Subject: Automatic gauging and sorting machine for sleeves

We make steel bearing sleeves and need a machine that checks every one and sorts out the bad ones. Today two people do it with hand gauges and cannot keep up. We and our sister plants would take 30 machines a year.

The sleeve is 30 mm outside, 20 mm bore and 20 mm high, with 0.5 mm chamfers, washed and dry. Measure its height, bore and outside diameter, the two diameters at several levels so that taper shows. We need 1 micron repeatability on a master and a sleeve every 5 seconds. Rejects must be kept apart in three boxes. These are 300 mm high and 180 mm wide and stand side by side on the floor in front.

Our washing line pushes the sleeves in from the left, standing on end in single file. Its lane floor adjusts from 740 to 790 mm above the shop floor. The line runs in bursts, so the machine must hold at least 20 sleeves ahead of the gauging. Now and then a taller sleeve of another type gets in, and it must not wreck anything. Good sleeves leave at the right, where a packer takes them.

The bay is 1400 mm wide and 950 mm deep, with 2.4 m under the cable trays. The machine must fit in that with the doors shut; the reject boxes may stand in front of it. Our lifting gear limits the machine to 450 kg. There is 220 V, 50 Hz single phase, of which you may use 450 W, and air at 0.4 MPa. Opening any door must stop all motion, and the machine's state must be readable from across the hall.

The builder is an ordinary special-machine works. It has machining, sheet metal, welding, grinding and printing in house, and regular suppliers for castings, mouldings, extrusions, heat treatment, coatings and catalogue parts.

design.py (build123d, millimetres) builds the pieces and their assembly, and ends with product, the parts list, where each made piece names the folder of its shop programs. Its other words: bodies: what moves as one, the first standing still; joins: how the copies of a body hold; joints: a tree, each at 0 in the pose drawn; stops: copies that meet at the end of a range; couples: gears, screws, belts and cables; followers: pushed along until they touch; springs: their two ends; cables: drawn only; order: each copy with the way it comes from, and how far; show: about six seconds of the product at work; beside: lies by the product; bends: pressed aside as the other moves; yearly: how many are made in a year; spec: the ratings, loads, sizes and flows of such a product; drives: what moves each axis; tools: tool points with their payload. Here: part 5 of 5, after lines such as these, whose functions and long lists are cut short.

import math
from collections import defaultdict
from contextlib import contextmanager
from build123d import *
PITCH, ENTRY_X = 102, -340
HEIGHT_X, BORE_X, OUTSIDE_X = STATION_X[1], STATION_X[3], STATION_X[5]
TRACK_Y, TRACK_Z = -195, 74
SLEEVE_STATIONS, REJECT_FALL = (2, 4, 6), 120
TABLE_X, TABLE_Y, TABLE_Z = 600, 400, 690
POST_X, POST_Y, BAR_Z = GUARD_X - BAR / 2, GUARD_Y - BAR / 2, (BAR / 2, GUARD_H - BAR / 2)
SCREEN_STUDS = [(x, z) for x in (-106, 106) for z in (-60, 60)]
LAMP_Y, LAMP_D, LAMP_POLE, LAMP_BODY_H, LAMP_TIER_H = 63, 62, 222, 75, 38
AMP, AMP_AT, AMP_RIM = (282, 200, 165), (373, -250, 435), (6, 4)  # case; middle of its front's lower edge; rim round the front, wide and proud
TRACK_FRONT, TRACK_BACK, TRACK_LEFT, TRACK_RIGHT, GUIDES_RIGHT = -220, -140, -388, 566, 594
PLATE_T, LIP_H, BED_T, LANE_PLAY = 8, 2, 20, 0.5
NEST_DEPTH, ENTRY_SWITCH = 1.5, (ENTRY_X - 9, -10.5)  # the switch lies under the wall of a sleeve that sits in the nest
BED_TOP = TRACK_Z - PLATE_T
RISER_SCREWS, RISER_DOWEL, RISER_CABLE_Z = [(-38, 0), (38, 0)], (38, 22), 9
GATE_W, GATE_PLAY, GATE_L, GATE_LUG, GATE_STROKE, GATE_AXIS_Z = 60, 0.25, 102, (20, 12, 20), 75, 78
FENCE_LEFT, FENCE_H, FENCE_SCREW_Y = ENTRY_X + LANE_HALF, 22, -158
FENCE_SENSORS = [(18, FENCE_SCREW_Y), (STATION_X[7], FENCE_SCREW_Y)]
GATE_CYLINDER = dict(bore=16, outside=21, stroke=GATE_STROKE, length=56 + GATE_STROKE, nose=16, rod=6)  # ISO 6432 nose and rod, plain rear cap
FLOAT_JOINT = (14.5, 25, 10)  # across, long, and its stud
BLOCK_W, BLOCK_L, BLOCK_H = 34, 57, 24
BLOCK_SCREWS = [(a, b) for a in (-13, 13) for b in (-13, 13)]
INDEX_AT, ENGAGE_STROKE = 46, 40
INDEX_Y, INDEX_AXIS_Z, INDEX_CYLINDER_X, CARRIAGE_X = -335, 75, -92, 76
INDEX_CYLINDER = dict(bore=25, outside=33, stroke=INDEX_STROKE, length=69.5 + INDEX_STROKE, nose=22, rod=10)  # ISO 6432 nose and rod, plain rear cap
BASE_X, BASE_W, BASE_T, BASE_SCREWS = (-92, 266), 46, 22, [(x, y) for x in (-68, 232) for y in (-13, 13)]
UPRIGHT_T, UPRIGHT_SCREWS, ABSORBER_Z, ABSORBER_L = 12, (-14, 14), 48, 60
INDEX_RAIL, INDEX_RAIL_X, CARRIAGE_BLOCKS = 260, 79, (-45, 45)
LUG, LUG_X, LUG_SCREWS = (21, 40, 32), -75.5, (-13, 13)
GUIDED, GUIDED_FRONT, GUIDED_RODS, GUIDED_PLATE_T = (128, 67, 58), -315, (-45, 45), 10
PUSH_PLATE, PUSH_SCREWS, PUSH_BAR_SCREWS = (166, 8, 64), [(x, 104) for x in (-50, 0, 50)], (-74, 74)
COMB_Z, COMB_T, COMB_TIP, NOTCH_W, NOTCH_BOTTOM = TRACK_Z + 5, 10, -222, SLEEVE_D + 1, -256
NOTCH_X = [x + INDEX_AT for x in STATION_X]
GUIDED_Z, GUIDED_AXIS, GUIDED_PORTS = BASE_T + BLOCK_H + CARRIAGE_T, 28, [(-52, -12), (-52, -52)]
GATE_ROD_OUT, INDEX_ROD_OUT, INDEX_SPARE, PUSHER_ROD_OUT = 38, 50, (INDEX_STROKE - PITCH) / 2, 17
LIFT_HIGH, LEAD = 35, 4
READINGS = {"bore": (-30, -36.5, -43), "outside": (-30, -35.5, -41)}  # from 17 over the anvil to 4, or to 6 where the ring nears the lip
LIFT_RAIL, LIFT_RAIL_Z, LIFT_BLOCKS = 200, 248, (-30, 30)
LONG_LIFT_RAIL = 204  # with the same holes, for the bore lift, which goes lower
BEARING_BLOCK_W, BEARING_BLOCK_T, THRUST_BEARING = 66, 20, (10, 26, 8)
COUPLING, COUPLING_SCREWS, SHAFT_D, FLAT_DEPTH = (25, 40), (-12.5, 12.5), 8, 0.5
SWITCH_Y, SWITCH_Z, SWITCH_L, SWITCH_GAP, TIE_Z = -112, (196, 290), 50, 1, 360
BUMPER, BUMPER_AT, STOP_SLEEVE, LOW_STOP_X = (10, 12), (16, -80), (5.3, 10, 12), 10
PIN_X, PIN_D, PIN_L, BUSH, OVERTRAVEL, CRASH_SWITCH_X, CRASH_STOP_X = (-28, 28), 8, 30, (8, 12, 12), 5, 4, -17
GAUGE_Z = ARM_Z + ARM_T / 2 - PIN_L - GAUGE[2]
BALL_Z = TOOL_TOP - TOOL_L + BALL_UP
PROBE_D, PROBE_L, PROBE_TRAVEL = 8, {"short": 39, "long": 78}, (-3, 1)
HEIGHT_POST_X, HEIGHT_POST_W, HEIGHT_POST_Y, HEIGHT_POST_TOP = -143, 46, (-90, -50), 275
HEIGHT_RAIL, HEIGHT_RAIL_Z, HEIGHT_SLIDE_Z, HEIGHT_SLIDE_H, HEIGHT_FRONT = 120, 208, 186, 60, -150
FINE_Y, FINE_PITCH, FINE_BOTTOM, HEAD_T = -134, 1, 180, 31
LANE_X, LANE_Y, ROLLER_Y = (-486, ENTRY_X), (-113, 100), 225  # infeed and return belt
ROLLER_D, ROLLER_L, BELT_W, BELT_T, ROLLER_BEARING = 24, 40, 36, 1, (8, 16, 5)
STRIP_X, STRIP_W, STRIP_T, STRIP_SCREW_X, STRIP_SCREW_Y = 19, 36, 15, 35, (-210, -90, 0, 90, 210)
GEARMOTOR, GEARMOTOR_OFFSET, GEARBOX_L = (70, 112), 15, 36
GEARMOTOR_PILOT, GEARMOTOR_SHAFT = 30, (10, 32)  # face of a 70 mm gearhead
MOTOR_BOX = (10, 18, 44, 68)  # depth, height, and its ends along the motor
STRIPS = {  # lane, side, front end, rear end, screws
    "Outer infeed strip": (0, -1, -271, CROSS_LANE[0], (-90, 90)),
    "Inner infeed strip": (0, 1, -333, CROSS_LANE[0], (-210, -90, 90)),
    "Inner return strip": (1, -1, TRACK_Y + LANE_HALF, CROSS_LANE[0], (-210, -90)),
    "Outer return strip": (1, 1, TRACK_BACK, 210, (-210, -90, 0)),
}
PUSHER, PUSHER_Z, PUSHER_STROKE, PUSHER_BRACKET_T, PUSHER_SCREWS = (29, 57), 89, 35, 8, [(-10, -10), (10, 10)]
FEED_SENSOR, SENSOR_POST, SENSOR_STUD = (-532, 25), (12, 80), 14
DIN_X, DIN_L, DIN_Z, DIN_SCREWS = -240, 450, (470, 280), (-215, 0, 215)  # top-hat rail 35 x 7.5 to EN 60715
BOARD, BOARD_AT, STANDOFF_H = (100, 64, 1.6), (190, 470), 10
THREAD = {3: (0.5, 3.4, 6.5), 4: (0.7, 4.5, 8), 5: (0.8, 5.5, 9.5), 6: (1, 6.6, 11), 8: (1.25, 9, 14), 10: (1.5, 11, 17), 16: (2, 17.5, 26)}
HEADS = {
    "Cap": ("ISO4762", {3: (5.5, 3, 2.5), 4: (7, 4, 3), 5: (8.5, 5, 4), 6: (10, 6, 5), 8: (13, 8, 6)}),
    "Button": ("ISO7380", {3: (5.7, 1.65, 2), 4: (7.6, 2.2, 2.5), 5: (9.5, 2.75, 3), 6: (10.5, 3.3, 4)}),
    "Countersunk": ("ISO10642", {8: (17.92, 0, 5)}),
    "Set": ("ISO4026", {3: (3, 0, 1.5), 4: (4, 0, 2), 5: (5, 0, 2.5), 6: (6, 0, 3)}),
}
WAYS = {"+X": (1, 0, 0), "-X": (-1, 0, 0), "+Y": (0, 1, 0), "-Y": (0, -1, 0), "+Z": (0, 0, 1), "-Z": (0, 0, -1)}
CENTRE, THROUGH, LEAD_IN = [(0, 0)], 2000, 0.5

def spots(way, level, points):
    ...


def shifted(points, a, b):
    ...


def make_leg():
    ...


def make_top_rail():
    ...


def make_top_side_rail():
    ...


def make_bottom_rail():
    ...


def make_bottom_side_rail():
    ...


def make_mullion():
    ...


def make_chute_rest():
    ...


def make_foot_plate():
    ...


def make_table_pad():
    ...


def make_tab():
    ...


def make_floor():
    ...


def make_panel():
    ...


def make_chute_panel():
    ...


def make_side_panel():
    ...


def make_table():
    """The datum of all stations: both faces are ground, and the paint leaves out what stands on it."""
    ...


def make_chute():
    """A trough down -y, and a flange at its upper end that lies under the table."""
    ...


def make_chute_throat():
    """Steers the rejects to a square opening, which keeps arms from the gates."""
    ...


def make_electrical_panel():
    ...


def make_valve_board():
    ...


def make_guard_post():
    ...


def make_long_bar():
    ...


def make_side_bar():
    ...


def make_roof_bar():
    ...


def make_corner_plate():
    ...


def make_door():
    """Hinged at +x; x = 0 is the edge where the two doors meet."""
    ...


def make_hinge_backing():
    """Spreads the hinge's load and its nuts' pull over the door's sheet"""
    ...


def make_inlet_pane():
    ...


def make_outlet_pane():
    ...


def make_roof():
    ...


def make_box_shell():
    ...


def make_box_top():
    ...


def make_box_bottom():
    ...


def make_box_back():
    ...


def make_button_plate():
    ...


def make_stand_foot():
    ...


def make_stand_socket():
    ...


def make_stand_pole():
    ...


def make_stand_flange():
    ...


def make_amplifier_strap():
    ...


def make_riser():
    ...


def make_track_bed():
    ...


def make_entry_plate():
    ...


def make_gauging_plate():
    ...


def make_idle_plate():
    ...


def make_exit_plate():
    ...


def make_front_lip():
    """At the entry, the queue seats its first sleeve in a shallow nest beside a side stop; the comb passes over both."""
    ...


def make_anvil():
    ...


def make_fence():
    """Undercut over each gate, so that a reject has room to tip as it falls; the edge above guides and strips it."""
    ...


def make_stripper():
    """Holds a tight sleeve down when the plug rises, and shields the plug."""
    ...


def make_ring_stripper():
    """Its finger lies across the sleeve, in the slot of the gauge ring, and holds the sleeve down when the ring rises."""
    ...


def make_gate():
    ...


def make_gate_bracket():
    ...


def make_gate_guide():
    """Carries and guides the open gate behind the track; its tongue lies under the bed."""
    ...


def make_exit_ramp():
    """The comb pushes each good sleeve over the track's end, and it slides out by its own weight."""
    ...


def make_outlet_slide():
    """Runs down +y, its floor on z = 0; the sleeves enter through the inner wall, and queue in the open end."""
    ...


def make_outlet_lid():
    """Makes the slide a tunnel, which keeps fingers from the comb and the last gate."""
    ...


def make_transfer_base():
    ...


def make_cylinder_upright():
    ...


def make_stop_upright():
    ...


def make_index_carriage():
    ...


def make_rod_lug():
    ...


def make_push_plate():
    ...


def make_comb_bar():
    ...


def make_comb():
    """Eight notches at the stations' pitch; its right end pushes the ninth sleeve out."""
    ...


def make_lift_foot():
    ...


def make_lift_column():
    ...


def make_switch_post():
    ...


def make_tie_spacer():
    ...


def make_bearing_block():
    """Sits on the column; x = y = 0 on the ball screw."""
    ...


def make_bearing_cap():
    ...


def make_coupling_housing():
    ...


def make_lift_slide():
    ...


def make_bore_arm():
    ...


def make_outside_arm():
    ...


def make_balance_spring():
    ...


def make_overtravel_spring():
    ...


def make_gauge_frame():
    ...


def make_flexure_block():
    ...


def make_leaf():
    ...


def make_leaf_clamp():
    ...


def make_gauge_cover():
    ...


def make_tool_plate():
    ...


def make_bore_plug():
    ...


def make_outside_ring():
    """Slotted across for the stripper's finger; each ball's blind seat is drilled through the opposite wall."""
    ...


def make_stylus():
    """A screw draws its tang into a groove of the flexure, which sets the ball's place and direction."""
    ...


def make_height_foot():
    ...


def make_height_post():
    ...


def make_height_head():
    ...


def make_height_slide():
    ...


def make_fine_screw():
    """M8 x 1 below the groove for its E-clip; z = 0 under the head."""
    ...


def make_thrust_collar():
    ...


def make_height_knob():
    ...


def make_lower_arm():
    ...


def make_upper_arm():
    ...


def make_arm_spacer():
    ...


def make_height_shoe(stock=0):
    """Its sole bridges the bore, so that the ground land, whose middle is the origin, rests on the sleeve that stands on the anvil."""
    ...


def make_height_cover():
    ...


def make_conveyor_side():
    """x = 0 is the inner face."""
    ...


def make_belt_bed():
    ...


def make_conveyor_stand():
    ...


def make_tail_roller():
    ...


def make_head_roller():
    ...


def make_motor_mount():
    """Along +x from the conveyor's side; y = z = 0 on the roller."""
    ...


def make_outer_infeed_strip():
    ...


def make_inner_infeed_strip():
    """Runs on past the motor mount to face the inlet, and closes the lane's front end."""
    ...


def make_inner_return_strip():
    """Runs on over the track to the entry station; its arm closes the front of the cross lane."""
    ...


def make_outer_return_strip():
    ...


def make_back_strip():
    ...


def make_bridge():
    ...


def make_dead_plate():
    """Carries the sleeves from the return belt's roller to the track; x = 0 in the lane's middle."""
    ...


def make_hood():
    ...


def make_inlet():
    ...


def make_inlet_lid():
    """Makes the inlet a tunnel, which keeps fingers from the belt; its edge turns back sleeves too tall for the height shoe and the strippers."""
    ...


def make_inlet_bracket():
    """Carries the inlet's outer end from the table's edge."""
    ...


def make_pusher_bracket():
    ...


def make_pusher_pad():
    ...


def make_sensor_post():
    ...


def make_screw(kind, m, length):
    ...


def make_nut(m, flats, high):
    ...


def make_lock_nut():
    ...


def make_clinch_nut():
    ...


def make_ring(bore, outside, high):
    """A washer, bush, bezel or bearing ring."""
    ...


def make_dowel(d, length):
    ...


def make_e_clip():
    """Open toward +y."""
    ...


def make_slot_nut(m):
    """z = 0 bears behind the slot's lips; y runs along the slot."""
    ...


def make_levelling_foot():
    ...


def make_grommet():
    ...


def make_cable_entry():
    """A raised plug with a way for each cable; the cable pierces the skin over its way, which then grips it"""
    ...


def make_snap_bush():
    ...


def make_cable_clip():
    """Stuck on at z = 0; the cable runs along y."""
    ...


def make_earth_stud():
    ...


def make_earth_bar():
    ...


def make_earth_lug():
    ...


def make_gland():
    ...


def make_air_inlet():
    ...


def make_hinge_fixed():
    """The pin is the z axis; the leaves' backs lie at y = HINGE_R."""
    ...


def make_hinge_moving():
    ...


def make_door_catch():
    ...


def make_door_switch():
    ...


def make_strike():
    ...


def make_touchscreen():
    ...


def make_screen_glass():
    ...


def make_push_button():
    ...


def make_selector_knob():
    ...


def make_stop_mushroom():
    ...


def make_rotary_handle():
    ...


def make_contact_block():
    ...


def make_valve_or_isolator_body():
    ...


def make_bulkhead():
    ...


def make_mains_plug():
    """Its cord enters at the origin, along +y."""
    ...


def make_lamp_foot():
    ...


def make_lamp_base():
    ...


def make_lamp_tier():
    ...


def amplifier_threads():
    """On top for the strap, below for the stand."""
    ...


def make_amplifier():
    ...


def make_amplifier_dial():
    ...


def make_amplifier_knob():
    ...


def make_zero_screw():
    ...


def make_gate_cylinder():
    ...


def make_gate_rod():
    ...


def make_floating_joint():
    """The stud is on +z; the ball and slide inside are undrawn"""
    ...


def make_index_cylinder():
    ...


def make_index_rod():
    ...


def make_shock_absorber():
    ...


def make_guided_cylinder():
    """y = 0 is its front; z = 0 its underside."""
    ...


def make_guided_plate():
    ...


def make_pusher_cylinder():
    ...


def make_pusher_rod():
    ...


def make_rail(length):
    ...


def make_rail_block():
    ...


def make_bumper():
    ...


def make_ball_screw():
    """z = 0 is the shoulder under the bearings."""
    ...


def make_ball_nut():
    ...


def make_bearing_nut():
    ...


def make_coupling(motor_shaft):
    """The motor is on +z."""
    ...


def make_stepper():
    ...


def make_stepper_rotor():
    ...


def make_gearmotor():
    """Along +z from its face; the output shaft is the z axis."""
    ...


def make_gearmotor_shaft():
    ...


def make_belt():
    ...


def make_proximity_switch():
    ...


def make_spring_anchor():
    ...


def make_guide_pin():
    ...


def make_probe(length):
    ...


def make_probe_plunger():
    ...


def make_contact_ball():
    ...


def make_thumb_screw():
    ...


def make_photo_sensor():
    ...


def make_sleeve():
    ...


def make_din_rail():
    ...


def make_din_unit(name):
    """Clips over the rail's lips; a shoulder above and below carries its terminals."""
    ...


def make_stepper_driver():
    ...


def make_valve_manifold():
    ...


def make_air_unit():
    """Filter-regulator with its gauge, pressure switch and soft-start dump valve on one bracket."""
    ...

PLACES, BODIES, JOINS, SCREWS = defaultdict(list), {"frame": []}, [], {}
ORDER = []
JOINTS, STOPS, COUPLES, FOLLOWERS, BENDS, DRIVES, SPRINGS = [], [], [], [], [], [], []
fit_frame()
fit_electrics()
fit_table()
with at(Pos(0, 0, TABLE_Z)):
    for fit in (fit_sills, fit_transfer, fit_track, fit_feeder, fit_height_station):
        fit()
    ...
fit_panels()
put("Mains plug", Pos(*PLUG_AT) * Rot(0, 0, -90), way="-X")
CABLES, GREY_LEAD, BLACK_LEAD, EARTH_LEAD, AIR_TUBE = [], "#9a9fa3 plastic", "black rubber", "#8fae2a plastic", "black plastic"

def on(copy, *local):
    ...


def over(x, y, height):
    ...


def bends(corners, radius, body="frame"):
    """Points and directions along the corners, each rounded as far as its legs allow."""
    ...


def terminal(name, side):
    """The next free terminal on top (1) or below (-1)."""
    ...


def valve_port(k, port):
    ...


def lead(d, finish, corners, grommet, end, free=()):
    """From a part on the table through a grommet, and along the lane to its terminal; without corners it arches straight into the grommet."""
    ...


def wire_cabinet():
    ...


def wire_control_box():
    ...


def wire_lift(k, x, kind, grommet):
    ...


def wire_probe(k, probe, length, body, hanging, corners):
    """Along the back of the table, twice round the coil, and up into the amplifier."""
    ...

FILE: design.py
def wire_cylinder(copy, sizes, valve, grommet, d, rise, toward):
    """Two tubes from its throttles and two leads from its reeds; toward is where they pass on their way to the grommet."""
    r, length = sizes["outside"] / 2, sizes["length"]
    for port, z in enumerate((-11, 11 - length)):
        tip = on(copy, 0, r + 30, z)
        lead(d, AIR_TUBE, [tip, tip + (0, 0, rise), *toward(tip + (0, 0, rise), port)], grommet, valve_port(valve, port))
    for port, z in enumerate((-32, 32 - length)):
        reed, out = (on(copy, x, sizes["bore"] / 2 + 5, z) for x in (4, 22))
        lead(2.5, BLACK_LEAD, [reed, out, *toward(out, port)], grommet, terminal("Terminal strip", 1))


def wire_table():
    wire_lift(1, BORE_X, "bore", "left")
    wire_lift(2, OUTSIDE_X, "outside", "middle")
    wire_probe(0, "Long probe-1", PROBE_L["long"], "height slide", [(0, 0, 4)], [over(-200, -150, 318), over(-180, -100, 300), over(-185, -60, 60)])
    wire_probe(1, "Short probe-1", PROBE_L["short"], "bore overtravel", [(0, -20, 0), (0, -34, 24)], [over(2, -190, 240), over(6, -130, 225), over(26, -60, 150), over(30, -50, 60)])
    wire_probe(2, "Short probe-2", PROBE_L["short"], "outside overtravel", [(-16, 0, 0), (-26, -14, 8)], [over(72, -110, 250), over(72, -75, 240), over(60, -50, 170), over(34, -40, 50)])
    supply = over(428, -75, AMP_AT[2])
    lead(5, BLACK_LEAD, [supply, supply - (0, 0, 70), over(400, -60, 230), over(400, -60, 30), over(400, 130, 30)], "right", terminal("PLC", 1))
    for k, grommet in enumerate(("middle", "right", "right")):
        wire_cylinder(f"Gate cylinder-{k + 1}", GATE_CYLINDER, 2 + k, grommet, 4, 16, lambda p, port: [(p.X + 10 - 10 * port, 160 + 6 * port, p.Z)])
    wire_cylinder("Index cylinder-1", INDEX_CYLINDER, 0, "front", 4, 14, lambda p, port: [] if port == 0 or p.Z < TABLE_Z + 110 else [(p.X + 30, p.Y - 4, p.Z), (p.X + 30, p.Y + 27, p.Z)])
    for port, (x, y) in enumerate(GUIDED_PORTS + [(-40, -32)]):
        tip = on("Guided cylinder-1", x, y, GUIDED[2] + (14 if port < 2 else -5))
        hanging = bends([tip, (tip.X + 2, tip.Y, TABLE_Z + 134)], 0, "index")
        d, end = (6, valve_port(1, port)) if port < 2 else (3, terminal("Terminal strip", 1))
        lead(d, GREY_LEAD, [], "front", end, hanging)
    for port, z in enumerate((-8, 8 - PUSHER[1])):
        tip = on("Pusher cylinder-1", 0, PUSHER[0] / 2 + 14, z)
        lead(4, AIR_TUBE, [tip, tip + (0, 0, 13), (tip.X + 8 * port, 130, tip.Z + 13), over(tip.X + 8 * port, 130, 50), over(tip.X + 8 * port, 170, 50)], "feed", valve_port(5, port))
    entry, between = on("Proximity switch-1", 0, 0, -SWITCH_L), sum(LANE_X) / 2
    low = [over(x, y, RISER_CABLE_Z) for x, y in ((entry.X, entry.Y), (entry.X, TRACK_BACK), (between, -100), (between, 130))]
    lead(3, BLACK_LEAD, [entry, *low, over(between, 160, 40)], "feed", terminal("PLC", 1))
    reeds = on("Pusher cylinder-1", PUSHER[0] / 2, 0, -PUSHER[1] / 2)
    lead(3, BLACK_LEAD, [reeds, (reeds.X, 140, reeds.Z), over(reeds.X, 140, 56), over(reeds.X, 180, 56)], "feed", terminal("Terminal strip", 1))
    for k, (grommet, corners) in enumerate((
        ("left", [(0, 26, 0), (8, 26, -130), (8, 300, -130)]), ("right", [(0, 14, 0), (30, 14, 0), (30, 14, -120), (30, 290, -120)]), ("feed", [(-14, 0, 0), (-14, 24, -14), (-14, 124, -14), (-14, 124, -80), (-14, 160, -80)]),
    ), 1):
        back = on(f"Photo sensor-{k}", 0, 12, 38)
        lead(3, BLACK_LEAD, [back, *[back + c for c in corners]], grommet, terminal("PLC", 1))
    for k, (grommet, corners) in enumerate((("feed", [(-208, 0, 0), (-208, 530, 0)]), ("left", [(-26, 0, 0), (-26, -85, 0)])), 1):
        box = on(f"Gearmotor-{k}", -(GEARMOTOR[0] + MOTOR_BOX[0]) / 2, 0, MOTOR_BOX[2])
        lead(6, GREY_LEAD, [box, *[box + c for c in corners]], grommet, terminal("Belt relays", -1))
    for k, side in ((1, -1), (2, 1)):
        for channel in (-2, 2):
            switch, y, x = on(f"Door switch-{k}", channel, -5, 8), side * (POST_Y - 28 + channel), 20 + 8 * k + channel - POST_X
            run = [(x, y, switch.Z + 16), (x, -y, switch.Z + 16)] if side < 0 else [(x, y, switch.Z + 16)]
            lead(3, GREY_LEAD, [switch, (switch.X, y, switch.Z), (-40, y, switch.Z + 16), *run, over(x, abs(y), 50)], "feed", terminal("Safety relay", 1))


wire_cabinet()
wire_control_box()
wire_table()


def copies(piece, shape):
    return [where * shape for where in PLACES[piece]]


if __name__ == "__main__":
    assembly = Compound(children=[
        *copies("Leg", make_leg()),  # Leg
        *copies("Bottom rail", make_bottom_rail()),  # Bottom rail
        *copies("Bottom side rail", make_bottom_side_rail()),  # Bottom side rail
        *copies("Mullion", make_mullion()),  # Mullion
        *copies("Floor", make_floor()),  # Floor
        *copies("Earth stud", make_earth_stud()),  # Earth stud
        *copies("Nut M6", make_nut(6, 10, 5.2)),  # Nut M6
        *copies("Earth lug", make_earth_lug()),  # Earth lug
        *copies("Toothed washer", make_ring(6.4, 11, 0.7)),  # Toothed washer
        *copies("Chute rest", make_chute_rest()),  # Chute rest
        *copies("Top rail", make_top_rail()),  # Top rail
        *copies("Top side rail", make_top_side_rail()),  # Top side rail
        *copies("Foot plate", make_foot_plate()),  # Foot plate
        *copies("Table pad", make_table_pad()),  # Table pad
        *copies("Tab", make_tab()),  # Tab
        *copies("Levelling foot", make_levelling_foot()),  # Levelling foot
        *copies("Nut M16", make_nut(16, 24, 14.8)),  # Nut M16
        *copies("Electrical panel", make_electrical_panel()),  # Electrical panel
        *copies("Standoff", make_ring(3, 4.2, STANDOFF_H)),  # Standoff
        *copies("Clinch nut M4", make_clinch_nut()),  # Clinch nut M4
        *copies("Valve board", make_valve_board()),  # Valve board
        *copies("DIN rail", make_din_rail()),  # DIN rail
        *copies("Terminal strip", make_din_unit("Terminal strip")),  # Terminal strip
        *copies("PLC", make_din_unit("PLC")),  # PLC
        *copies("Breaker", make_din_unit("Breaker")),  # Breaker
        *copies("Mains filter", make_din_unit("Mains filter")),  # Mains filter
        *copies("Control supply", make_din_unit("Control supply")),  # Control supply
        *copies("Safety relay", make_din_unit("Safety relay")),  # Safety relay
        *copies("Contactor", make_din_unit("Contactor")),  # Contactor
        *copies("Motor supply", make_din_unit("Motor supply")),  # Motor supply
        *copies("Belt relays", make_din_unit("Belt relays")),  # Belt relays
        *copies("Stepper driver", make_stepper_driver()),  # Stepper driver
        *copies("Valve manifold", make_valve_manifold()),  # Valve manifold
        *copies("Air unit", make_air_unit()),  # Air unit
        *copies("Earth bar", make_earth_bar()),  # Earth bar
        *copies("Table", make_table()),  # Table
        *copies("Grommet", make_grommet()),  # Grommet
        *copies("Cable entry", make_cable_entry()),  # Cable entry
        *copies("Chute throat", make_chute_throat()),  # Chute throat
        *copies("Chute", make_chute()),  # Chute
        *copies("Long bar", make_long_bar()),  # Long bar
        *copies("Slot nut M6", make_slot_nut(6)),  # Slot nut M6
        *copies("Slot nut M5", make_slot_nut(5)),  # Slot nut M5
        *copies("Door catch", make_door_catch()),  # Door catch
        *copies("Transfer base", make_transfer_base()),  # Transfer base
        *copies("Index rail", make_rail(INDEX_RAIL)),  # Index rail
        *copies("Rail block", make_rail_block()),  # Rail block
        *copies("Cylinder upright", make_cylinder_upright()),  # Cylinder upright
        *copies("Stop upright", make_stop_upright()),  # Stop upright
        *copies("Shock absorber", make_shock_absorber()),  # Shock absorber
        *copies("Thin nut M10x1", make_nut(10, 16, 5)),  # Thin nut M10x1
        *copies("Index cylinder", make_index_cylinder()),  # Index cylinder
        *copies("Index rod", make_index_rod()),  # Index rod
        *copies("Nose nut M22", make_nut(22, 30, 8)),  # Nose nut M22
        *copies("Thin nut M10x1.25", make_nut(10, 16, 5)),  # Thin nut M10x1.25
        *copies("Rod lug", make_rod_lug()),  # Rod lug
        *copies("Index carriage", make_index_carriage()),  # Index carriage
        *copies("Guided cylinder", make_guided_cylinder()),  # Guided cylinder
        *copies("Guided plate", make_guided_plate()),  # Guided plate
        *copies("Comb bar", make_comb_bar()),  # Comb bar
        *copies("Comb", make_comb()),  # Comb
        *copies("Push plate", make_push_plate()),  # Push plate
        *copies("Riser", make_riser()),  # Riser
        *copies("Track bed", make_track_bed()),  # Track bed
        *copies("Anvil", make_anvil()),  # Anvil
        *copies("Entry plate", make_entry_plate()),  # Entry plate
        *copies("Gauging plate", make_gauging_plate()),  # Gauging plate
        *copies("Idle plate", make_idle_plate()),  # Idle plate
        *copies("Exit plate", make_exit_plate()),  # Exit plate
        *copies("Gate bracket", make_gate_bracket()),  # Gate bracket
        *copies("Gate cylinder", make_gate_cylinder()),  # Gate cylinder
        *copies("Gate rod", make_gate_rod()),  # Gate rod
        *copies("Thin nut M16x1.5", make_nut(16, 24, 8)),  # Thin nut M16x1.5
        *copies("Thin nut M6", make_nut(6, 10, 3)),  # Thin nut M6
        *copies("Gate", make_gate()),  # Gate
        *copies("Gate guide", make_gate_guide()),  # Gate guide
        *copies("Floating joint", make_floating_joint()),  # Floating joint
        *copies("Front lip", make_front_lip()),  # Front lip
        *copies("Fence", make_fence()),  # Fence
        *copies("Stripper", make_stripper()),  # Stripper
        *copies("Ring stripper", make_ring_stripper()),  # Ring stripper
        *copies("Exit ramp", make_exit_ramp()),  # Exit ramp
        *copies("Sensor post", make_sensor_post()),  # Sensor post
        *copies("Photo sensor", make_photo_sensor()),  # Photo sensor
        *copies("Conveyor stand", make_conveyor_stand()),  # Conveyor stand
        *copies("Conveyor side", make_conveyor_side()),  # Conveyor side
        *copies("Roller bearing outer ring", make_ring(10.7, *ROLLER_BEARING[1:])),  # Roller bearing outer ring
        *copies("Roller bearing inner ring", make_ring(ROLLER_BEARING[0], 10.6, ROLLER_BEARING[2])),  # Roller bearing inner ring
        *copies("Belt bed", make_belt_bed()),  # Belt bed
        *copies("Head roller", make_head_roller()),  # Head roller
        *copies("Tail roller", make_tail_roller()),  # Tail roller
        *copies("Belt", make_belt()),  # Belt
        *copies("Belt coupling", make_coupling(GEARMOTOR_SHAFT[0])),  # Belt coupling
        *copies("Motor mount", make_motor_mount()),  # Motor mount
        *copies("Gearmotor", make_gearmotor()),  # Gearmotor
        *copies("Gearmotor shaft", make_gearmotor_shaft()),  # Gearmotor shaft
        *copies("Pusher bracket", make_pusher_bracket()),  # Pusher bracket
        *copies("Pusher cylinder", make_pusher_cylinder()),  # Pusher cylinder
        *copies("Pusher rod", make_pusher_rod()),  # Pusher rod
        *copies("Pusher pad", make_pusher_pad()),  # Pusher pad
        *copies("Dead plate", make_dead_plate()),  # Dead plate
        *copies("Bridge", make_bridge()),  # Bridge
        *copies("Back strip", make_back_strip()),  # Back strip
        *copies("Inlet", make_inlet()),  # Inlet
        *copies("Outer infeed strip", make_outer_infeed_strip()),  # Outer infeed strip
        *copies("Inner infeed strip", make_inner_infeed_strip()),  # Inner infeed strip
        *copies("Inner return strip", make_inner_return_strip()),  # Inner return strip
        *copies("Outer return strip", make_outer_return_strip()),  # Outer return strip
        *copies("Hood", make_hood()),  # Hood
        *copies("Inlet lid", make_inlet_lid()),  # Inlet lid
        *copies("Inlet bracket", make_inlet_bracket()),  # Inlet bracket
        *copies("Height foot", make_height_foot()),  # Height foot
        *copies("Height post", make_height_post()),  # Height post
        *copies("Height rail", make_rail(HEIGHT_RAIL)),  # Height rail
        *copies("Stop sleeve", make_ring(*STOP_SLEEVE)),  # Stop sleeve
        *copies("Height slide", make_height_slide()),  # Height slide
        *copies("Gauge frame", make_gauge_frame()),  # Gauge frame
        *copies("Flexure block", make_flexure_block()),  # Flexure block
        *copies("Leaf", make_leaf()),  # Leaf
        *copies("Leaf clamp", make_leaf_clamp()),  # Leaf clamp
        *copies("Thin nut M4", make_nut(4, 7, 2)),  # Thin nut M4
        *copies("Height shoe", make_height_shoe()),  # Height shoe
        *copies("Height cover", make_height_cover()),  # Height cover
        *copies("Lower arm", make_lower_arm()),  # Lower arm
        *copies("Arm spacer", make_arm_spacer()),  # Arm spacer
        *copies("Upper arm", make_upper_arm()),  # Upper arm
        *copies("Long probe", make_probe(PROBE_L["long"])),  # Long probe
        *copies("Long probe plunger", make_probe_plunger()),  # Long probe plunger
        *copies("Probe screw", make_screw("Set", 3, 8)),  # Probe screw
        *copies("Fine screw", make_fine_screw()),  # Fine screw
        *copies("E-clip", make_e_clip()),  # E-clip
        *copies("Height head", make_height_head()),  # Height head
        *copies("Bush", make_ring(*BUSH)),  # Bush
        *copies("Thrust collar", make_thrust_collar()),  # Thrust collar
        *copies("Height knob", make_height_knob()),  # Height knob
        *copies("Dowel 3x50", make_dowel(3, 50)),  # Dowel 3x50
        *copies("Thumb screw", make_thumb_screw()),  # Thumb screw
        *copies("Dowel 6x30", make_dowel(6, 30)),  # Dowel 6x30
        *copies("Dowel 6x20", make_dowel(6, 20)),  # Dowel 6x20
        *copies("Dowel 4x12", make_dowel(4, 12)),  # Dowel 4x12
        *copies("Dowel 8x80", make_dowel(8, 80)),  # Dowel 8x80
        *copies("Lift foot", make_lift_foot()),  # Lift foot
        *copies("Lift column", make_lift_column()),  # Lift column
        *copies("Lift rail", make_rail(LIFT_RAIL)),  # Lift rail
        *copies("Long lift rail", make_rail(LONG_LIFT_RAIL)),  # Long lift rail
        *copies("Lift slide", make_lift_slide()),  # Lift slide
        *copies("Bore arm", make_bore_arm()),  # Bore arm
        *copies("Spring anchor", make_spring_anchor()),  # Spring anchor
        *copies("Ball screw", make_ball_screw()),  # Ball screw
        *copies("Ball nut", make_ball_nut()),  # Ball nut
        *copies("Bearing block", make_bearing_block()),  # Bearing block
        *copies("Thrust bearing outer ring", make_ring(15.2, *THRUST_BEARING[1:])),  # Thrust bearing outer ring
        *copies("Thrust bearing inner ring", make_ring(THRUST_BEARING[0], 15.1, THRUST_BEARING[2])),  # Thrust bearing inner ring
        *copies("Bearing cap", make_bearing_cap()),  # Bearing cap
        *copies("Bumper", make_bumper()),  # Bumper
        *copies("Bearing nut", make_bearing_nut()),  # Bearing nut
        *copies("Coupling", make_coupling(SHAFT_D)),  # Coupling
        *copies("Coupling housing", make_coupling_housing()),  # Coupling housing
        *copies("Stepper", make_stepper()),  # Stepper
        *copies("Stepper rotor", make_stepper_rotor()),  # Stepper rotor
        *copies("Switch post", make_switch_post()),  # Switch post
        *copies("Cable clip", make_cable_clip()),  # Cable clip
        *copies("Tie spacer", make_tie_spacer()),  # Tie spacer
        *copies("Proximity switch", make_proximity_switch()),  # Proximity switch
        *copies("Crash switch", make_proximity_switch()),  # Crash switch
        *copies("Thin nut M8x1", make_nut(8, 13, 4)),  # Thin nut M8x1
        *copies("Balance spring", make_balance_spring()),  # Balance spring
        *copies("Stylus", make_stylus()),  # Stylus
        *copies("Tool plate", make_tool_plate()),  # Tool plate
        *copies("Contact ball", make_contact_ball()),  # Contact ball
        *copies("Bore plug", make_bore_plug()),  # Bore plug
        *copies("Short probe", make_probe(PROBE_L["short"])),  # Short probe
        *copies("Short probe plunger", make_probe_plunger()),  # Short probe plunger
        *copies("Gauge cover", make_gauge_cover()),  # Gauge cover
        *copies("Overtravel spring", make_overtravel_spring()),  # Overtravel spring
        *copies("Guide pin", make_guide_pin()),  # Guide pin
        *copies("Outside arm", make_outside_arm()),  # Outside arm
        *copies("Outside ring", make_outside_ring()),  # Outside ring
        *copies("Stand foot", make_stand_foot()),  # Stand foot
        *copies("Stand socket", make_stand_socket()),  # Stand socket
        *copies("Stand pole", make_stand_pole()),  # Stand pole
        *copies("Amplifier", make_amplifier()),  # Amplifier
        *copies("Amplifier dial", make_amplifier_dial()),  # Amplifier dial
        *copies("Amplifier knob", make_amplifier_knob()),  # Amplifier knob
        *copies("Zero screw", make_zero_screw()),  # Zero screw
        *copies("Stand flange", make_stand_flange()),  # Stand flange
        *copies("Sleeve", make_sleeve()),  # Sleeve
        *copies("Side bar", make_side_bar()),  # Side bar
        *copies("Guard post", make_guard_post()),  # Guard post
        *copies("Roof bar", make_roof_bar()),  # Roof bar
        *copies("Door switch", make_door_switch()),  # Door switch
        *copies("Corner plate", make_corner_plate()),  # Corner plate
        *copies("Amplifier strap", make_amplifier_strap()),  # Amplifier strap
        *copies("Roof", make_roof()),  # Roof
        *copies("Inlet pane", make_inlet_pane()),  # Inlet pane
        *copies("Outlet pane", make_outlet_pane()),  # Outlet pane
        *copies("Outlet slide", make_outlet_slide()),  # Outlet slide
        *copies("Outlet lid", make_outlet_lid()),  # Outlet lid
        *copies("Box shell", make_box_shell()),  # Box shell
        *copies("Box bottom", make_box_bottom()),  # Box bottom
        *copies("Box top", make_box_top()),  # Box top
        *copies("Bulkhead", make_bulkhead()),  # Bulkhead
        *copies("Touchscreen", make_touchscreen()),  # Touchscreen
        *copies("Screen glass", make_screen_glass()),  # Screen glass
        *copies("Nut M4", make_nut(4, 7, 3.2)),  # Nut M4
        *copies("Button plate", make_button_plate()),  # Button plate
        *copies("Button bezel", make_ring(22.2, 31, 7)),  # Button bezel
        *copies("Stop mushroom", make_stop_mushroom()),  # Stop mushroom
        *copies("Yellow button", make_push_button()),  # Yellow button
        *copies("Selector knob", make_selector_knob()),  # Selector knob
        *copies("Green button", make_push_button()),  # Green button
        *copies("Red button", make_push_button()),  # Red button
        *copies("Stop contact block", make_contact_block()),  # Stop contact block
        *copies("Contact block", make_contact_block()),  # Contact block
        *copies("Snap bush", make_snap_bush()),  # Snap bush
        *copies("Lamp foot", make_lamp_foot()),  # Lamp foot
        *copies("Lamp pole", make_ring(10, 14, LAMP_POLE - 4)),  # Lamp pole
        *copies("Lamp base", make_lamp_base()),  # Lamp base
        *copies("Green lamp", make_lamp_tier()),  # Green lamp
        *copies("Amber lamp", make_lamp_tier()),  # Amber lamp
        *copies("Red lamp", make_lamp_tier()),  # Red lamp
        *copies("Box back", make_box_back()),  # Box back
        *copies("Door", make_door()),  # Door
        *copies("Strike", make_strike()),  # Strike
        *copies("Switch magnet", make_strike()),  # Switch magnet
        *copies("Hinge fixed", make_hinge_fixed()),  # Hinge fixed
        *copies("Hinge moving", make_hinge_moving()),  # Hinge moving
        *copies("Hinge backing", make_hinge_backing()),  # Hinge backing
        *copies("Lock nut M4", make_lock_nut()),  # Lock nut M4
        *copies("Panel", make_panel()),  # Panel
        *copies("Chute panel", make_chute_panel()),  # Chute panel
        *copies("Side panel", make_side_panel()),  # Side panel
        *copies("Isolator handle", make_rotary_handle()),  # Isolator handle
        *copies("Isolator", make_valve_or_isolator_body()),  # Isolator
        *copies("Mains gland", make_gland()),  # Mains gland
        *copies("Air cock handle", make_rotary_handle()),  # Air cock handle
        *copies("Air cock", make_valve_or_isolator_body()),  # Air cock
        *copies("Air inlet", make_air_inlet()),  # Air inlet
        *copies("Mains plug", make_mains_plug()),  # Mains plug
        *copies("Button screw M3x6", make_screw("Button", 3, 6)),  # Button screw M3x6
        *copies("Button screw M3x16", make_screw("Button", 3, 16)),  # Button screw M3x16
        *copies("Button screw M4x6", make_screw("Button", 4, 6)),  # Button screw M4x6
        *copies("Button screw M4x8", make_screw("Button", 4, 8)),  # Button screw M4x8
        *copies("Button screw M4x12", make_screw("Button", 4, 12)),  # Button screw M4x12
        *copies("Button screw M4x16", make_screw("Button", 4, 16)),  # Button screw M4x16
        *copies("Button screw M5x8", make_screw("Button", 5, 8)),  # Button screw M5x8
        *copies("Button screw M5x10", make_screw("Button", 5, 10)),  # Button screw M5x10
        *copies("Button screw M5x12", make_screw("Button", 5, 12)),  # Button screw M5x12
        *copies("Button screw M5x16", make_screw("Button", 5, 16)),  # Button screw M5x16
        *copies("Button screw M5x20", make_screw("Button", 5, 20)),  # Button screw M5x20
        *copies("Button screw M6x12", make_screw("Button", 6, 12)),  # Button screw M6x12
        *copies("Cap screw M3x8", make_screw("Cap", 3, 8)),  # Cap screw M3x8
        *copies("Cap screw M3x10", make_screw("Cap", 3, 10)),  # Cap screw M3x10
        *copies("Cap screw M3x16", make_screw("Cap", 3, 16)),  # Cap screw M3x16
        *copies("Cap screw M4x12", make_screw("Cap", 4, 12)),  # Cap screw M4x12
        *copies("Cap screw M4x16", make_screw("Cap", 4, 16)),  # Cap screw M4x16
        *copies("Cap screw M4x30", make_screw("Cap", 4, 30)),  # Cap screw M4x30
        *copies("Cap screw M5x10", make_screw("Cap", 5, 10)),  # Cap screw M5x10
        *copies("Cap screw M5x16", make_screw("Cap", 5, 16)),  # Cap screw M5x16
        *copies("Cap screw M5x20", make_screw("Cap", 5, 20)),  # Cap screw M5x20
        *copies("Cap screw M5x25", make_screw("Cap", 5, 25)),  # Cap screw M5x25
        *copies("Cap screw M5x35", make_screw("Cap", 5, 35)),  # Cap screw M5x35
        *copies("Cap screw M5x40", make_screw("Cap", 5, 40)),  # Cap screw M5x40
        *copies("Cap screw M5x45", make_screw("Cap", 5, 45)),  # Cap screw M5x45
        *copies("Cap screw M5x60", make_screw("Cap", 5, 60)),  # Cap screw M5x60
        *copies("Cap screw M5x65", make_screw("Cap", 5, 65)),  # Cap screw M5x65
        *copies("Cap screw M5x80", make_screw("Cap", 5, 80)),  # Cap screw M5x80
        *copies("Cap screw M5x90", make_screw("Cap", 5, 90)),  # Cap screw M5x90
        *copies("Cap screw M6x12", make_screw("Cap", 6, 12)),  # Cap screw M6x12
        *copies("Cap screw M6x16", make_screw("Cap", 6, 16)),  # Cap screw M6x16
        *copies("Cap screw M6x20", make_screw("Cap", 6, 20)),  # Cap screw M6x20
        *copies("Cap screw M6x25", make_screw("Cap", 6, 25)),  # Cap screw M6x25
        *copies("Cap screw M6x35", make_screw("Cap", 6, 35)),  # Cap screw M6x35
        *copies("Cap screw M6x70", make_screw("Cap", 6, 70)),  # Cap screw M6x70
        *copies("Cap screw M8x20", make_screw("Cap", 8, 20)),  # Cap screw M8x20
        *copies("Cap screw M8x35", make_screw("Cap", 8, 35)),  # Cap screw M8x35
        *copies("Cap screw M8x45", make_screw("Cap", 8, 45)),  # Cap screw M8x45
        *copies("Countersunk screw M8x30", make_screw("Countersunk", 8, 30)),  # Countersunk screw M8x30
        *copies("Set screw M4x6", make_screw("Set", 4, 6)),  # Set screw M4x6
        *copies("Set screw M4x8", make_screw("Set", 4, 8)),  # Set screw M4x8
        *copies("Set screw M4x20", make_screw("Set", 4, 20)),  # Set screw M4x20
        *copies("Set screw M5x16", make_screw("Set", 5, 16)),  # Set screw M5x16
        *copies("Set screw M6x8", make_screw("Set", 6, 8)),  # Set screw M6x8
    ])


def made(material, finish, *names, **more):
    return {name: {"folder": name.lower().replace(" ", "_"), "material": material, "finish": finish, **more} for name in names}


def bought(what, finish, material, grams, *threads):
    return {"bought": what, "finish": finish, "material": material, "grams": grams, **({"threads": [t for group in threads for t in group]} if threads else {})}


def threads(way, level, points, d, depth, pitch=None, male=False):
    """Threads that run from that face into the piece."""
    return [{"male": male, "d": d, "pitch": pitch or THREAD[d][0], "from": list(s.position), "to": list(s.position - Vector(WAYS[way]) * depth)} for s in spots(way, level, points)]


def planned(name, *groups):
    MADE[name]["threads"] = [t for group in groups for t in group]


STEEL, SHEET, ALLOY, STAINLESS = "mild steel S235", "steel DC01", "aluminium 6061-T6", "stainless steel 304"
CABINET_GREY, BLACK, BRIGHT, BLACK_PLASTIC = "#9ea594 paint", "#1e2126 paint", "aluminium", "black plastic"

MADE = {
    **made(STEEL, CABINET_GREY, "Leg", "Top rail", "Top side rail", "Bottom rail", "Bottom side rail", "Mullion", "Chute rest", "Foot plate", "Table pad", "Tab", "Box top", "Box bottom", "Inlet bracket"),
    **made(SHEET, CABINET_GREY, "Floor", "Panel", "Chute panel", "Side panel", "Box shell", "Box back"),
    **made(STEEL, "#737d7c paint", "Table"),
    **made(SHEET, "#3a3e40 paint", "Chute", "Chute throat"),
    **made(SHEET, "#4b5257 paint", "Gauge cover"),
    **made(SHEET, "#5b8fb2 paint", "Button plate"),
    **made("galvanised steel DX51D", "zinc steel", "Electrical panel"),
    **made("FR4", "green plastic", "Valve board"),
    **made("aluminium 6063-T6", BRIGHT, "Guard post", "Long bar", "Side bar", "Roof bar", "Comb bar"),
    **made("aluminium 5052-H32", BRIGHT, "Corner plate", "Amplifier strap", "Stripper", "Height cover", "Inlet lid"),
    **made("acrylic", "clear", "Door", "Inlet pane", "Outlet pane", "Roof"),
    **made(STEEL, "blackened steel", "Stand foot", "Stand socket", "Gate bracket", "Lift foot", "Lift column", "Height foot", "Height post", "Leaf clamp"),
    **made("case-hardening steel 16MnCr5", "steel", "Entry plate", "Gauging plate", "Idle plate", "Exit plate", "Anvil", "Gate", "Bore plug", "Outside ring", "Height shoe"),
    **made(ALLOY, BRIGHT, "Stand pole", "Riser", "Track bed", "Fence", "Transfer base", "Cylinder upright", "Rod lug", "Gauge frame", "Flexure block", "Tool plate", "Thrust collar", "Arm spacer",
           "Conveyor side", "Belt bed", "Conveyor stand", "Inlet", "Pusher bracket"),
    **made(ALLOY, "black anodised", "Stand flange", "Stop upright", "Index carriage", "Push plate", "Switch post", "Tie spacer", "Bearing block", "Bearing cap", "Coupling housing", "Lift slide",
           "Bore arm", "Outside arm", "Height head", "Height slide", "Height knob", "Lower arm", "Upper arm", "Motor mount"),
    **made("stainless steel 303", "stainless steel", "Stylus", "Fine screw", "Head roller", "Tail roller", "Sensor post"),
    **made(STAINLESS, "stainless steel", "Bridge", "Dead plate", "Front lip", "Outlet lid", "Hinge backing"),
    **made("structural steel S355", "zinc steel", "Ring stripper"),
    **made("acetal (POM)", "white plastic", "Comb", "Back strip", "Gate guide", "Exit ramp", "Outlet slide", *STRIPS),
    **made("acetal (POM)", "#2a4fb5 plastic", "Hood"),
    **made("acetal (POM)", BLACK_PLASTIC, "Pusher pad"),
    **made("spring steel", "steel", "Leaf", flexible=True),
    **made("spring steel", "blackened steel", "Balance spring", "Overtravel spring"),
}
planned("Fine screw", threads("+Z", -8, CENTRE, 8, HEIGHT_POST_TOP - FINE_BOTTOM - 8, FINE_PITCH, True))
planned("Height slide", threads("+Z", HEIGHT_SLIDE_H / 2, [(0, FINE_Y)], 8, 20, FINE_PITCH))
for upright_name in ("Cylinder upright", "Stop upright"):
    planned(upright_name, threads("+X", UPRIGHT_T / 2, [(0, ABSORBER_Z - BASE_T)], 10, UPRIGHT_T, 1))
planned("Rod lug", threads("+X", LUG[0] / 2, [(0, INDEX_AXIS_Z - GUIDED_Z)], 10, LUG[0], 1.25))
planned("Track bed", threads("+Z", 0, [ENTRY_SWITCH], 8, BED_T, 1))
planned("Gate", threads("+Y", GATE_L, [(0, GATE_AXIS_Z - BED_TOP)], 6, GATE_LUG[1]))
planned("Sensor post", threads("+Z", -2, CENTRE, 6, SENSOR_STUD - 2, male=True))
planned("Fence", threads("+Z", FENCE_H, shifted(FENCE_SENSORS, 0, -TRACK_Y), 6, SENSOR_STUD + 2))
planned("Outer infeed strip", threads("+Z", STRIP_T, [FEED_SENSOR], 6, STRIP_T))

HINGE, SCREEN_UNIT, LAMP = "stainless door hinge 60 x 56 with opening stop", "7 inch colour touchscreen 24 V 7 W", "three-tier LED signal tower 24 V 3 W"
AMPLIFIER, STEPPER_UNIT = "dial gauge amplifier for inductive probes, 24 V 5 W, RS-485", "stepper motor NEMA 23, 1.8 degrees, 1.2 N m, 3 A"
BALL_SCREW, GEARMOTOR_UNIT = "ball screw 12 x 4 with flanged nut, ends machined", "induction motor 70 mm with 20:1 gearhead and thermal protector, 220 V 15 W"
GATE_UNIT, INDEX_UNIT = (f"round air cylinder {size['bore']} x {size['stroke']}, ISO 6432 nose and rod, plain rear cap, with throttles and reed switches" for size in (GATE_CYLINDER, INDEX_CYLINDER))
GUIDED_UNIT, PUSHER_UNIT = "twin-rod guided air cylinder 32 x 40 with throttles and reed switches", f"compact air cylinder 16 x {PUSHER_STROKE} with throttles and reed switches"
ISOLATOR = "main switch 2-pole 250 V 16 A with its 22 mm handle"
PROBE_FORCE = {"short": 1, "long": 0.63}  # the height shoe's weight adds 1.1 N
BARREL = threads("+Z", 0, CENTRE, 22, 14, 1, True)
BARREL_NUT = threads("+Z", 0, CENTRE, 22, 14, 1)
DIN_NAMES = {
    "Terminal strip": ("DIN rail terminal blocks, 2.5 mm2", "grey plastic", 350), "PLC": ("PLC 24 V 10 W, 32 inputs, 24 outputs, two pulse trains", "#d8d8d0 plastic", 650),
    "Breaker": ("circuit breaker 2-pole 230 V 6 A with 30 mA residual current trip and screw terminals", "white plastic", 220), "Mains filter": ("mains filter 250 V 6 A with screw terminals", "zinc steel", 300),
    "Control supply": ("power supply 220 V to 24 V 2.5 A", "#35506e plastic", 330), "Safety relay": ("two-channel safety relay 24 V 2 W", "yellow plastic", 200),
    "Contactor": ("contactor 9 A, 24 V 3 W coil", "dark grey plastic", 350), "Motor supply": ("power supply 220 V to 48 V 5 A", "aluminium", 1000),
    "Belt relays": ("two relays 24 V coil, 250 V 6 A, with run capacitors and earth terminals", "#d07a20 plastic", 180),
}
BOUGHT = {
    **{name: {"bought": f"{HEADS[kind][0]} M{m}x{length}", "finish": "blackened steel" if kind in ("Cap", "Set") else "stainless steel"} for name, (kind, m, length) in SCREWS.items()},
    **{f"Nut M{m}": {"bought": f"ISO4032 M{m}"} for m in (4, 6, 16)},
    **{f"Thin nut M{m}": {"bought": f"ISO4035 M{m}"} for m in ("4", "6", "8x1", "10x1", "10x1.25", "16x1.5")},
    **{f"Dowel {size}": {"bought": f"ISO2338 {size}"} for size in ("6x30", "6x20", "4x12", "8x80", "3x50")},
    **{f"Slot nut M{m}": bought(f"T-slot nut, slot 8, M{m}", "zinc steel", "steel", 4, threads("+Z", 1.5, CENTRE, m, 6)) for m in (5, 6)},
    **{f"Roller bearing {ring} ring": {"bought": "BEARING 688"} for ring in ("outer", "inner")},
    **{f"Thrust bearing {ring} ring": bought("angular contact ball bearing 7000, 10 x 26 x 8, sealed", "steel", "steel", grams) for ring, grams in (("outer", 13), ("inner", 6))},
    "Lock nut M4": {"bought": "ISO10511 M4"},
    "Clinch nut M4": {"bought": "CLINCH M4"},
    "E-clip": {"bought": "DIN6799 6"},
    "Standoff": {"bought": f"STANDOFF M3x{STANDOFF_H}"},
    "Mains gland": {"bought": "GLAND M16"},
    "Nose nut M22": bought("cylinder nose nut M22 x 1.5", "zinc steel", "steel", 25, threads("+Z", 8, CENTRE, 22, 8, 1.5)),
    "Levelling foot": bought("levelling foot M16 x 90", "zinc steel", "steel", 420, threads("+Z", 110, CENTRE, 16, 90, male=True)),
    "Grommet": bought("cable grommet for a 36 hole", "black rubber", "rubber", 6),
    "Cable entry": bought("membrane cable grommet for a 36 hole, 13 ways, IP65", "black rubber", "rubber NBR", 20),
    "Snap bush": bought("cable grommet for a 12 hole", "black rubber", "rubber", 1),
    "Cable clip": bought("self-adhesive cable clip for 6 mm", BLACK_PLASTIC, "PA6", 1),
    "Earth stud": bought("weld stud ISO 13918 PT M6 x 16", "steel", "steel", 4, threads("+Z", 16, CENTRE, 6, 15.2, male=True)),
    "Earth bar": bought("earth bar, twelve screw terminals", "brass", "brass", 140),
    "Toothed washer": bought("toothed lock washer DIN 6798 for M6", "zinc steel", "steel", 0.4),
    "Earth lug": bought("crimp ring terminal M6 for the earth wire", "tin", "copper", 2),
    "Air inlet": bought("push-in bulkhead fitting for 8 tube", "brass", "brass", 30, threads("+Z", 0, CENTRE, 16, 16, 1.5, True)),
    "Hinge fixed": bought(HINGE, "stainless steel", "stainless steel", 42),
    "Hinge moving": bought(HINGE, "stainless steel", "stainless steel", 26),
    "Door catch": bought("double magnetic touch latch, push to open, 2 x 20 N", "grey plastic", "ABS", 25),
    "Door switch": bought("double coded magnetic safety door switch 24 V, range 5 mm", "grey plastic", "ABS", 20),
    "Strike": bought("self-adhesive magnetic strike", "zinc steel", "steel", 2),
    "Switch magnet": bought("self-adhesive coded magnet", "grey plastic", "ferrite", 2),
    "Touchscreen": bought(SCREEN_UNIT, BLACK_PLASTIC, "ABS", 750, threads("+Y", 10, SCREEN_STUDS, 4, 10, male=True)),
    "Screen glass": bought(SCREEN_UNIT, "#7d878c plastic", "glass", 50),
    "Button bezel": bought("bezel ring for 22 mm operators", "chrome", "zinc", 8),
    "Stop mushroom": bought("emergency stop mushroom 22 mm", "#c0283c plastic", "PC", 25, BARREL),
    "Selector knob": bought("selector switch 22 mm", BLACK_PLASTIC, "PC", 15, BARREL),
    **{f"{colour} button": bought(f"push button 22 mm, {colour.lower()}", f"{shade} plastic", "PC", 12, BARREL) for colour, shade in (("Yellow", "#b9a92a"), ("Green", "#149a55"), ("Red", "#b01830"))},
    "Stop contact block": bought("contact block with fixing nut, two positively opening contacts, 24 V 2 A", "dark grey plastic", "PA6", 40, BARREL_NUT),
    "Contact block": bought("contact block with fixing nut, 24 V 2 A", "dark grey plastic", "PA6", 35, BARREL_NUT),
    "Isolator handle": bought(ISOLATOR, "red plastic", "PC", 30, BARREL),
    "Isolator": bought(ISOLATOR, "dark grey plastic", "PA6", 110, BARREL_NUT),
    "Air cock handle": bought("air cock handle 22 mm", BLACK_PLASTIC, "PC", 30, BARREL),
    "Air cock": bought("3/2 shut-off valve for 8 tube", "aluminium", "aluminium", 180, BARREL_NUT),
    "Bulkhead": bought("bulkhead terminal block, 24 ways", "grey plastic", "PA6 V0", 90),
    "Mains plug": bought("mains plug 250 V 10 A with earth", BLACK_PLASTIC, "PVC", 40),
    "Lamp foot": bought(LAMP, BLACK_PLASTIC, "ABS", 25),
    "Lamp pole": bought(LAMP, "aluminium", "aluminium", 45),
    "Lamp base": bought(LAMP, "#cfcfcb plastic", "ABS", 120),
    **{f"{colour} lamp": bought(LAMP, f"{shade} plastic", "PC", 45) for colour, shade in (("Green", "#149a55"), ("Amber", "#e0a018"), ("Red", "#c02020"))},
    "Amplifier": bought(AMPLIFIER, "#3f7384 paint", "steel", 3200, threads("+Z", AMP[2], amplifier_threads()[0], 5, 10), threads("-Z", 0, amplifier_threads()[1], 5, 10)),
    "Amplifier dial": bought(AMPLIFIER, "#c3ccc6 plastic", "acrylic", 160),
    "Amplifier knob": bought(AMPLIFIER, BLACK_PLASTIC, "ABS", 10),
    "Zero screw": bought(AMPLIFIER, BLACK_PLASTIC, "ABS", 1),
    "Gate cylinder": bought(GATE_UNIT, "#33373a paint", "aluminium", 110, threads("+Z", 16, CENTRE, 16, 16, 1.5, True)),
    "Gate rod": bought(GATE_UNIT, "chrome", "steel", 34, threads("+Z", 15 + GATE_STROKE + GATE_ROD_OUT, CENTRE, 6, 16, male=True)),
    "Floating joint": bought("floating joint M6, takes 0.5 mm and 5 degrees", "zinc steel", "steel", 23, threads("+Z", FLOAT_JOINT[2], CENTRE, 6, FLOAT_JOINT[2], male=True), threads("-Z", -FLOAT_JOINT[1], CENTRE, 6, 12)),
    "Index cylinder": bought(INDEX_UNIT, "stainless steel", "aluminium", 260, threads("+Z", 22, CENTRE, 22, 22, 1.5, True)),
    "Index rod": bought(INDEX_UNIT, "chrome", "steel", 115, threads("+Z", 15 + INDEX_CYLINDER["stroke"] + INDEX_ROD_OUT, CENTRE, 10, 22, 1.25, True)),
    "Guided cylinder": bought(GUIDED_UNIT, "aluminium", "aluminium", 1050),
    "Guided plate": bought(GUIDED_UNIT, "steel", "steel", 750, threads("+Y", 2 + GUIDED_PLATE_T, shifted(PUSH_SCREWS, 0, -GUIDED_Z), 6, GUIDED_PLATE_T)),
    "Pusher cylinder": bought(PUSHER_UNIT, "aluminium", "aluminium", 105, threads("+Z", 0, PUSHER_SCREWS, 4, 10)),
    "Pusher rod": bought(PUSHER_UNIT, "chrome", "steel", 28, threads("+Z", PUSHER_ROD_OUT, CENTRE, 4, 12)),
    "Shock absorber": bought("shock absorber M10 x 1 with stop collar", "blackened steel", "steel", 25, threads("+Z", -6, CENTRE, 10, ABSORBER_L - 10, 1, True)),
    **{f"{name} rail": bought(f"linear guide rail 15 x {length}", "steel", "steel", round(1.25 * length)) for name, length in (("Index", INDEX_RAIL), ("Lift", LIFT_RAIL), ("Long lift", LONG_LIFT_RAIL), ("Height", HEIGHT_RAIL))},
    "Rail block": bought("linear guide ball carriage 15, preloaded, with wipers", "steel", "steel", 150, threads("+Z", BLOCK_H, BLOCK_SCREWS, 4, 6.5)),
    "Stop sleeve": bought("steel spacer 5.3 x 10 x 12", "blackened steel", "steel", 5),
    "Bumper": bought("polyamide stop 10 x 12 on an M4 stud", BLACK_PLASTIC, "PA6", 3, threads("+Z", 0, CENTRE, 4, 8, male=True)),
    "Ball screw": bought(BALL_SCREW, "steel", "steel", 175, threads("+Z", 29, CENTRE, 10, 14, 1, True)),
    "Ball nut": bought(BALL_SCREW, "steel", "steel", 120),
    "Bearing nut": bought("self-locking bearing nut M10 x 1", "blackened steel", "steel", 10, threads("+Z", 12, CENTRE, 10, 12, 1)),
    **{name: bought(f"beam coupling 25 x 40, {SHAFT_D} to {d}", "aluminium", "aluminium", 42, threads("+X", COUPLING[0] / 2, [(0, z) for z in COUPLING_SCREWS], 4, (COUPLING[0] - d) / 2))
       for name, d in (("Coupling", SHAFT_D), ("Belt coupling", GEARMOTOR_SHAFT[0]))},
    "Stepper": bought(STEPPER_UNIT, BLACK, "steel", 800),
    "Stepper rotor": bought(STEPPER_UNIT, "steel", "steel", 300),
    "Gearmotor": bought(GEARMOTOR_UNIT, "#343a47 paint", "aluminium", 1500),
    "Gearmotor shaft": bought(GEARMOTOR_UNIT, "steel", "steel", 50),
    "Belt": bought("endless elastic conveyor belt 36 x 1 x 955", "#76857d plastic", "rubber", 42),  # drawn as fitted, stretched 2%
    **{name: bought(f"inductive proximity switch M8 x 1, 24 V, {reach} mm on all metals", "nickel", "brass", 15, threads("+Z", 0, CENTRE, 8, SWITCH_L - 3, 1, True))
       for name, reach in (("Proximity switch", 2), ("Crash switch", 4))},
    "Spring anchor": bought("spring anchor post M4", "steel", "steel", 3, threads("+Z", 0, CENTRE, 4, 6, male=True)),
    "Guide pin": bought("stripper bolt 8 x 30, M6 x 9", "steel", "steel", 19, threads("+Z", -PIN_L, CENTRE, 6, 9, male=True)),
    "Bush": bought("sintered bronze bush 8 x 12 x 12", "bronze", "bronze", 5),
    **{f"{size.capitalize()} probe{part}": bought(f"inductive pencil probe 8 x {length}, sprung {PROBE_FORCE[size]} N", finish, "steel", grams)
       for size, length in PROBE_L.items() for part, finish, grams in (("", "stainless steel", length // 4), (" plunger", "blackened steel", 2))},
    "Probe screw": bought("nylon-tipped set screw M3 x 8", "stainless steel", "stainless steel", 0.3, threads("+Z", 0, CENTRE, 3, 8, male=True)),
    "Contact ball": bought("zirconia ball 3", "white plastic", "ceramic", 0.1),
    "Thumb screw": bought("knurled thumb screw DIN 464 M4 x 25", "blackened steel", "steel", 10, threads("+Z", 0, CENTRE, 4, 25, male=True)),
    "Photo sensor": bought("photoelectric sensor 24 V with post clamp", BLACK_PLASTIC, "PBT-GF30", 35, threads("+Y", 12, [(0, 23)], 4, 6)),
    "Sleeve": {**bought("bearing sleeve 20 x 30 x 20", "steel", "steel", 62), "prop": True},
    "DIN rail": bought(f"top-hat rail 35 x 7.5 x {DIN_L}", "zinc steel", "steel", 150),
    **{name: bought(what, finish, {"zinc steel": "steel", "aluminium": "aluminium"}.get(finish, "PA6 V0"), grams) for name, (what, finish, grams) in DIN_NAMES.items()},
    "Stepper driver": bought("stepper driver 48 V 4.2 A", BLACK, "aluminium", 280),
    "Valve manifold": bought("manifold of six 5/2 solenoid valves 24 V 2.5 W", "aluminium", "aluminium", 1300),
    "Air unit": bought("filter-regulator with pressure switch and soft-start dump valve 24 V 2.5 W", "#b8bcc0 paint", "aluminium", 800),
}


def sleeves(travel):
    return {f"sleeve at {k}": travel for k in SLEEVE_STATIONS}


def both_lifts(height):
    return {"bore lift": height, "outside lift": height}


def reading(k):
    return {f"{kind} lift": levels[k] for kind, levels in READINGS.items()}


product = {
    "name": "Automatic gauging and sorting machine for sleeves",
    "yearly": 30,
    "pieces": {**MADE, **BOUGHT},
    "bodies": BODIES,
    "joins": JOINS,  # set screws, and screws in the metal of moving axes, go in with medium threadlocker; the doors have lock nuts, and none comes near acrylic
    "joints": JOINTS,
    "stops": STOPS,
    "couples": COUPLES,
    "followers": FOLLOWERS,
    "bends": BENDS,
    "springs": SPRINGS,
    "drives": DRIVES,
    "tools": [
        {"on": "Comb-1", "at": [NOTCH_X[4], NOTCH_BOTTOM, TABLE_Z + COMB_Z], "payload_kg": 1},
        *[{"on": tool, "at": [x, TRACK_Y, TABLE_Z + GAUGE_Z + BALL_Z], "payload_kg": 1} for tool, x in (("Bore plug-1", BORE_X), ("Outside ring-1", OUTSIDE_X))],
    ],
    # 220 V 5 A: plug, gland, isolator, breaker and filter; from there to the control supply and to the contactor.
    # 24 V 2.5 A from the control supply: terminal strip, PLC, safety relay, sensors, amplifier, and the conduit to screen, buttons and lamp.
    # 220 V behind the contactor: motor supply, and the two belt relays, each with one motor of 15 W (0.2 A) on its own cable.
    # 48 V 5 A from the motor supply: two drivers of 4.2 A, each with one stepper of 3 A; step and direction come from the PLC.
    # 24 V 0.8 A behind the safety relay: the valve board, whose seven outputs switch the six valves and the dump valve.
    # The stop button (through the conduit) and both door switches drop the safety relay: the contactor opens and the air is vented.
    # PLC inputs, a lead each: four lift switches, two crash switches, the entry switch, the pressure switch; reeds by the terminal strip.
    # Three shielded probe leads go to the amplifier, which reports to the PLC over RS-485.
    # The earth core ends on the earth bar; frame, table, side and rear panels, terminal strip, filter and both supplies have a wire each from there,
    # and so have the earth terminals of the belt relays, where the earth cores of both gearmotors end.
    # Air at 0.4 MPa: inlet, cock, filter-regulator and soft-start dump valve, manifold, and two tubes to each cylinder; after a stop the cylinders creep home.
    # The comb engages only while the entry switch sees a seated sleeve, or with the return belt stopped to empty the track.
    "cables": CABLES,
    "beside": ["Mains plug-1"],
    "order": ORDER,
    "show": [
        {"move": {"gate 3": GATE_STROKE}, "seconds": 0.4},
        {"move": {"reject": REJECT_FALL}, "seconds": 0.3},
        {"move": {"index": -INDEX_AT, "gate 3": 0, "cross pusher": PUSHER_STROKE, "return belt": 180}, "seconds": 0.6},
        {"move": {"engage": ENGAGE_STROKE, "cross pusher": 0}, "seconds": 0.4},
        {"move": {"index": PITCH - INDEX_AT, **sleeves(PITCH), "infeed belt": 220}, "seconds": 0.7},
        {"move": {"engage": 0, "return belt": 330}, "seconds": 0.4},
        {"move": {**reading(0), "index": 0}, "seconds": 0.6},
        *[{"move": reading(k), "seconds": 0.4} for k in (1, 2)],
        {"move": both_lifts(LIFT_HIGH - 5), "seconds": 0.8},
        {"move": {"gate 1": GATE_STROKE, "gate 2": GATE_STROKE}, "seconds": 0.5},
        {"move": {"gate 1": 0, "gate 2": 0, **both_lifts(0)}, "seconds": 0.6},
    ],
    "spec": {"size": [1361, 843, None], "grams": 400000, "volts": 220, "watts": 450},
}
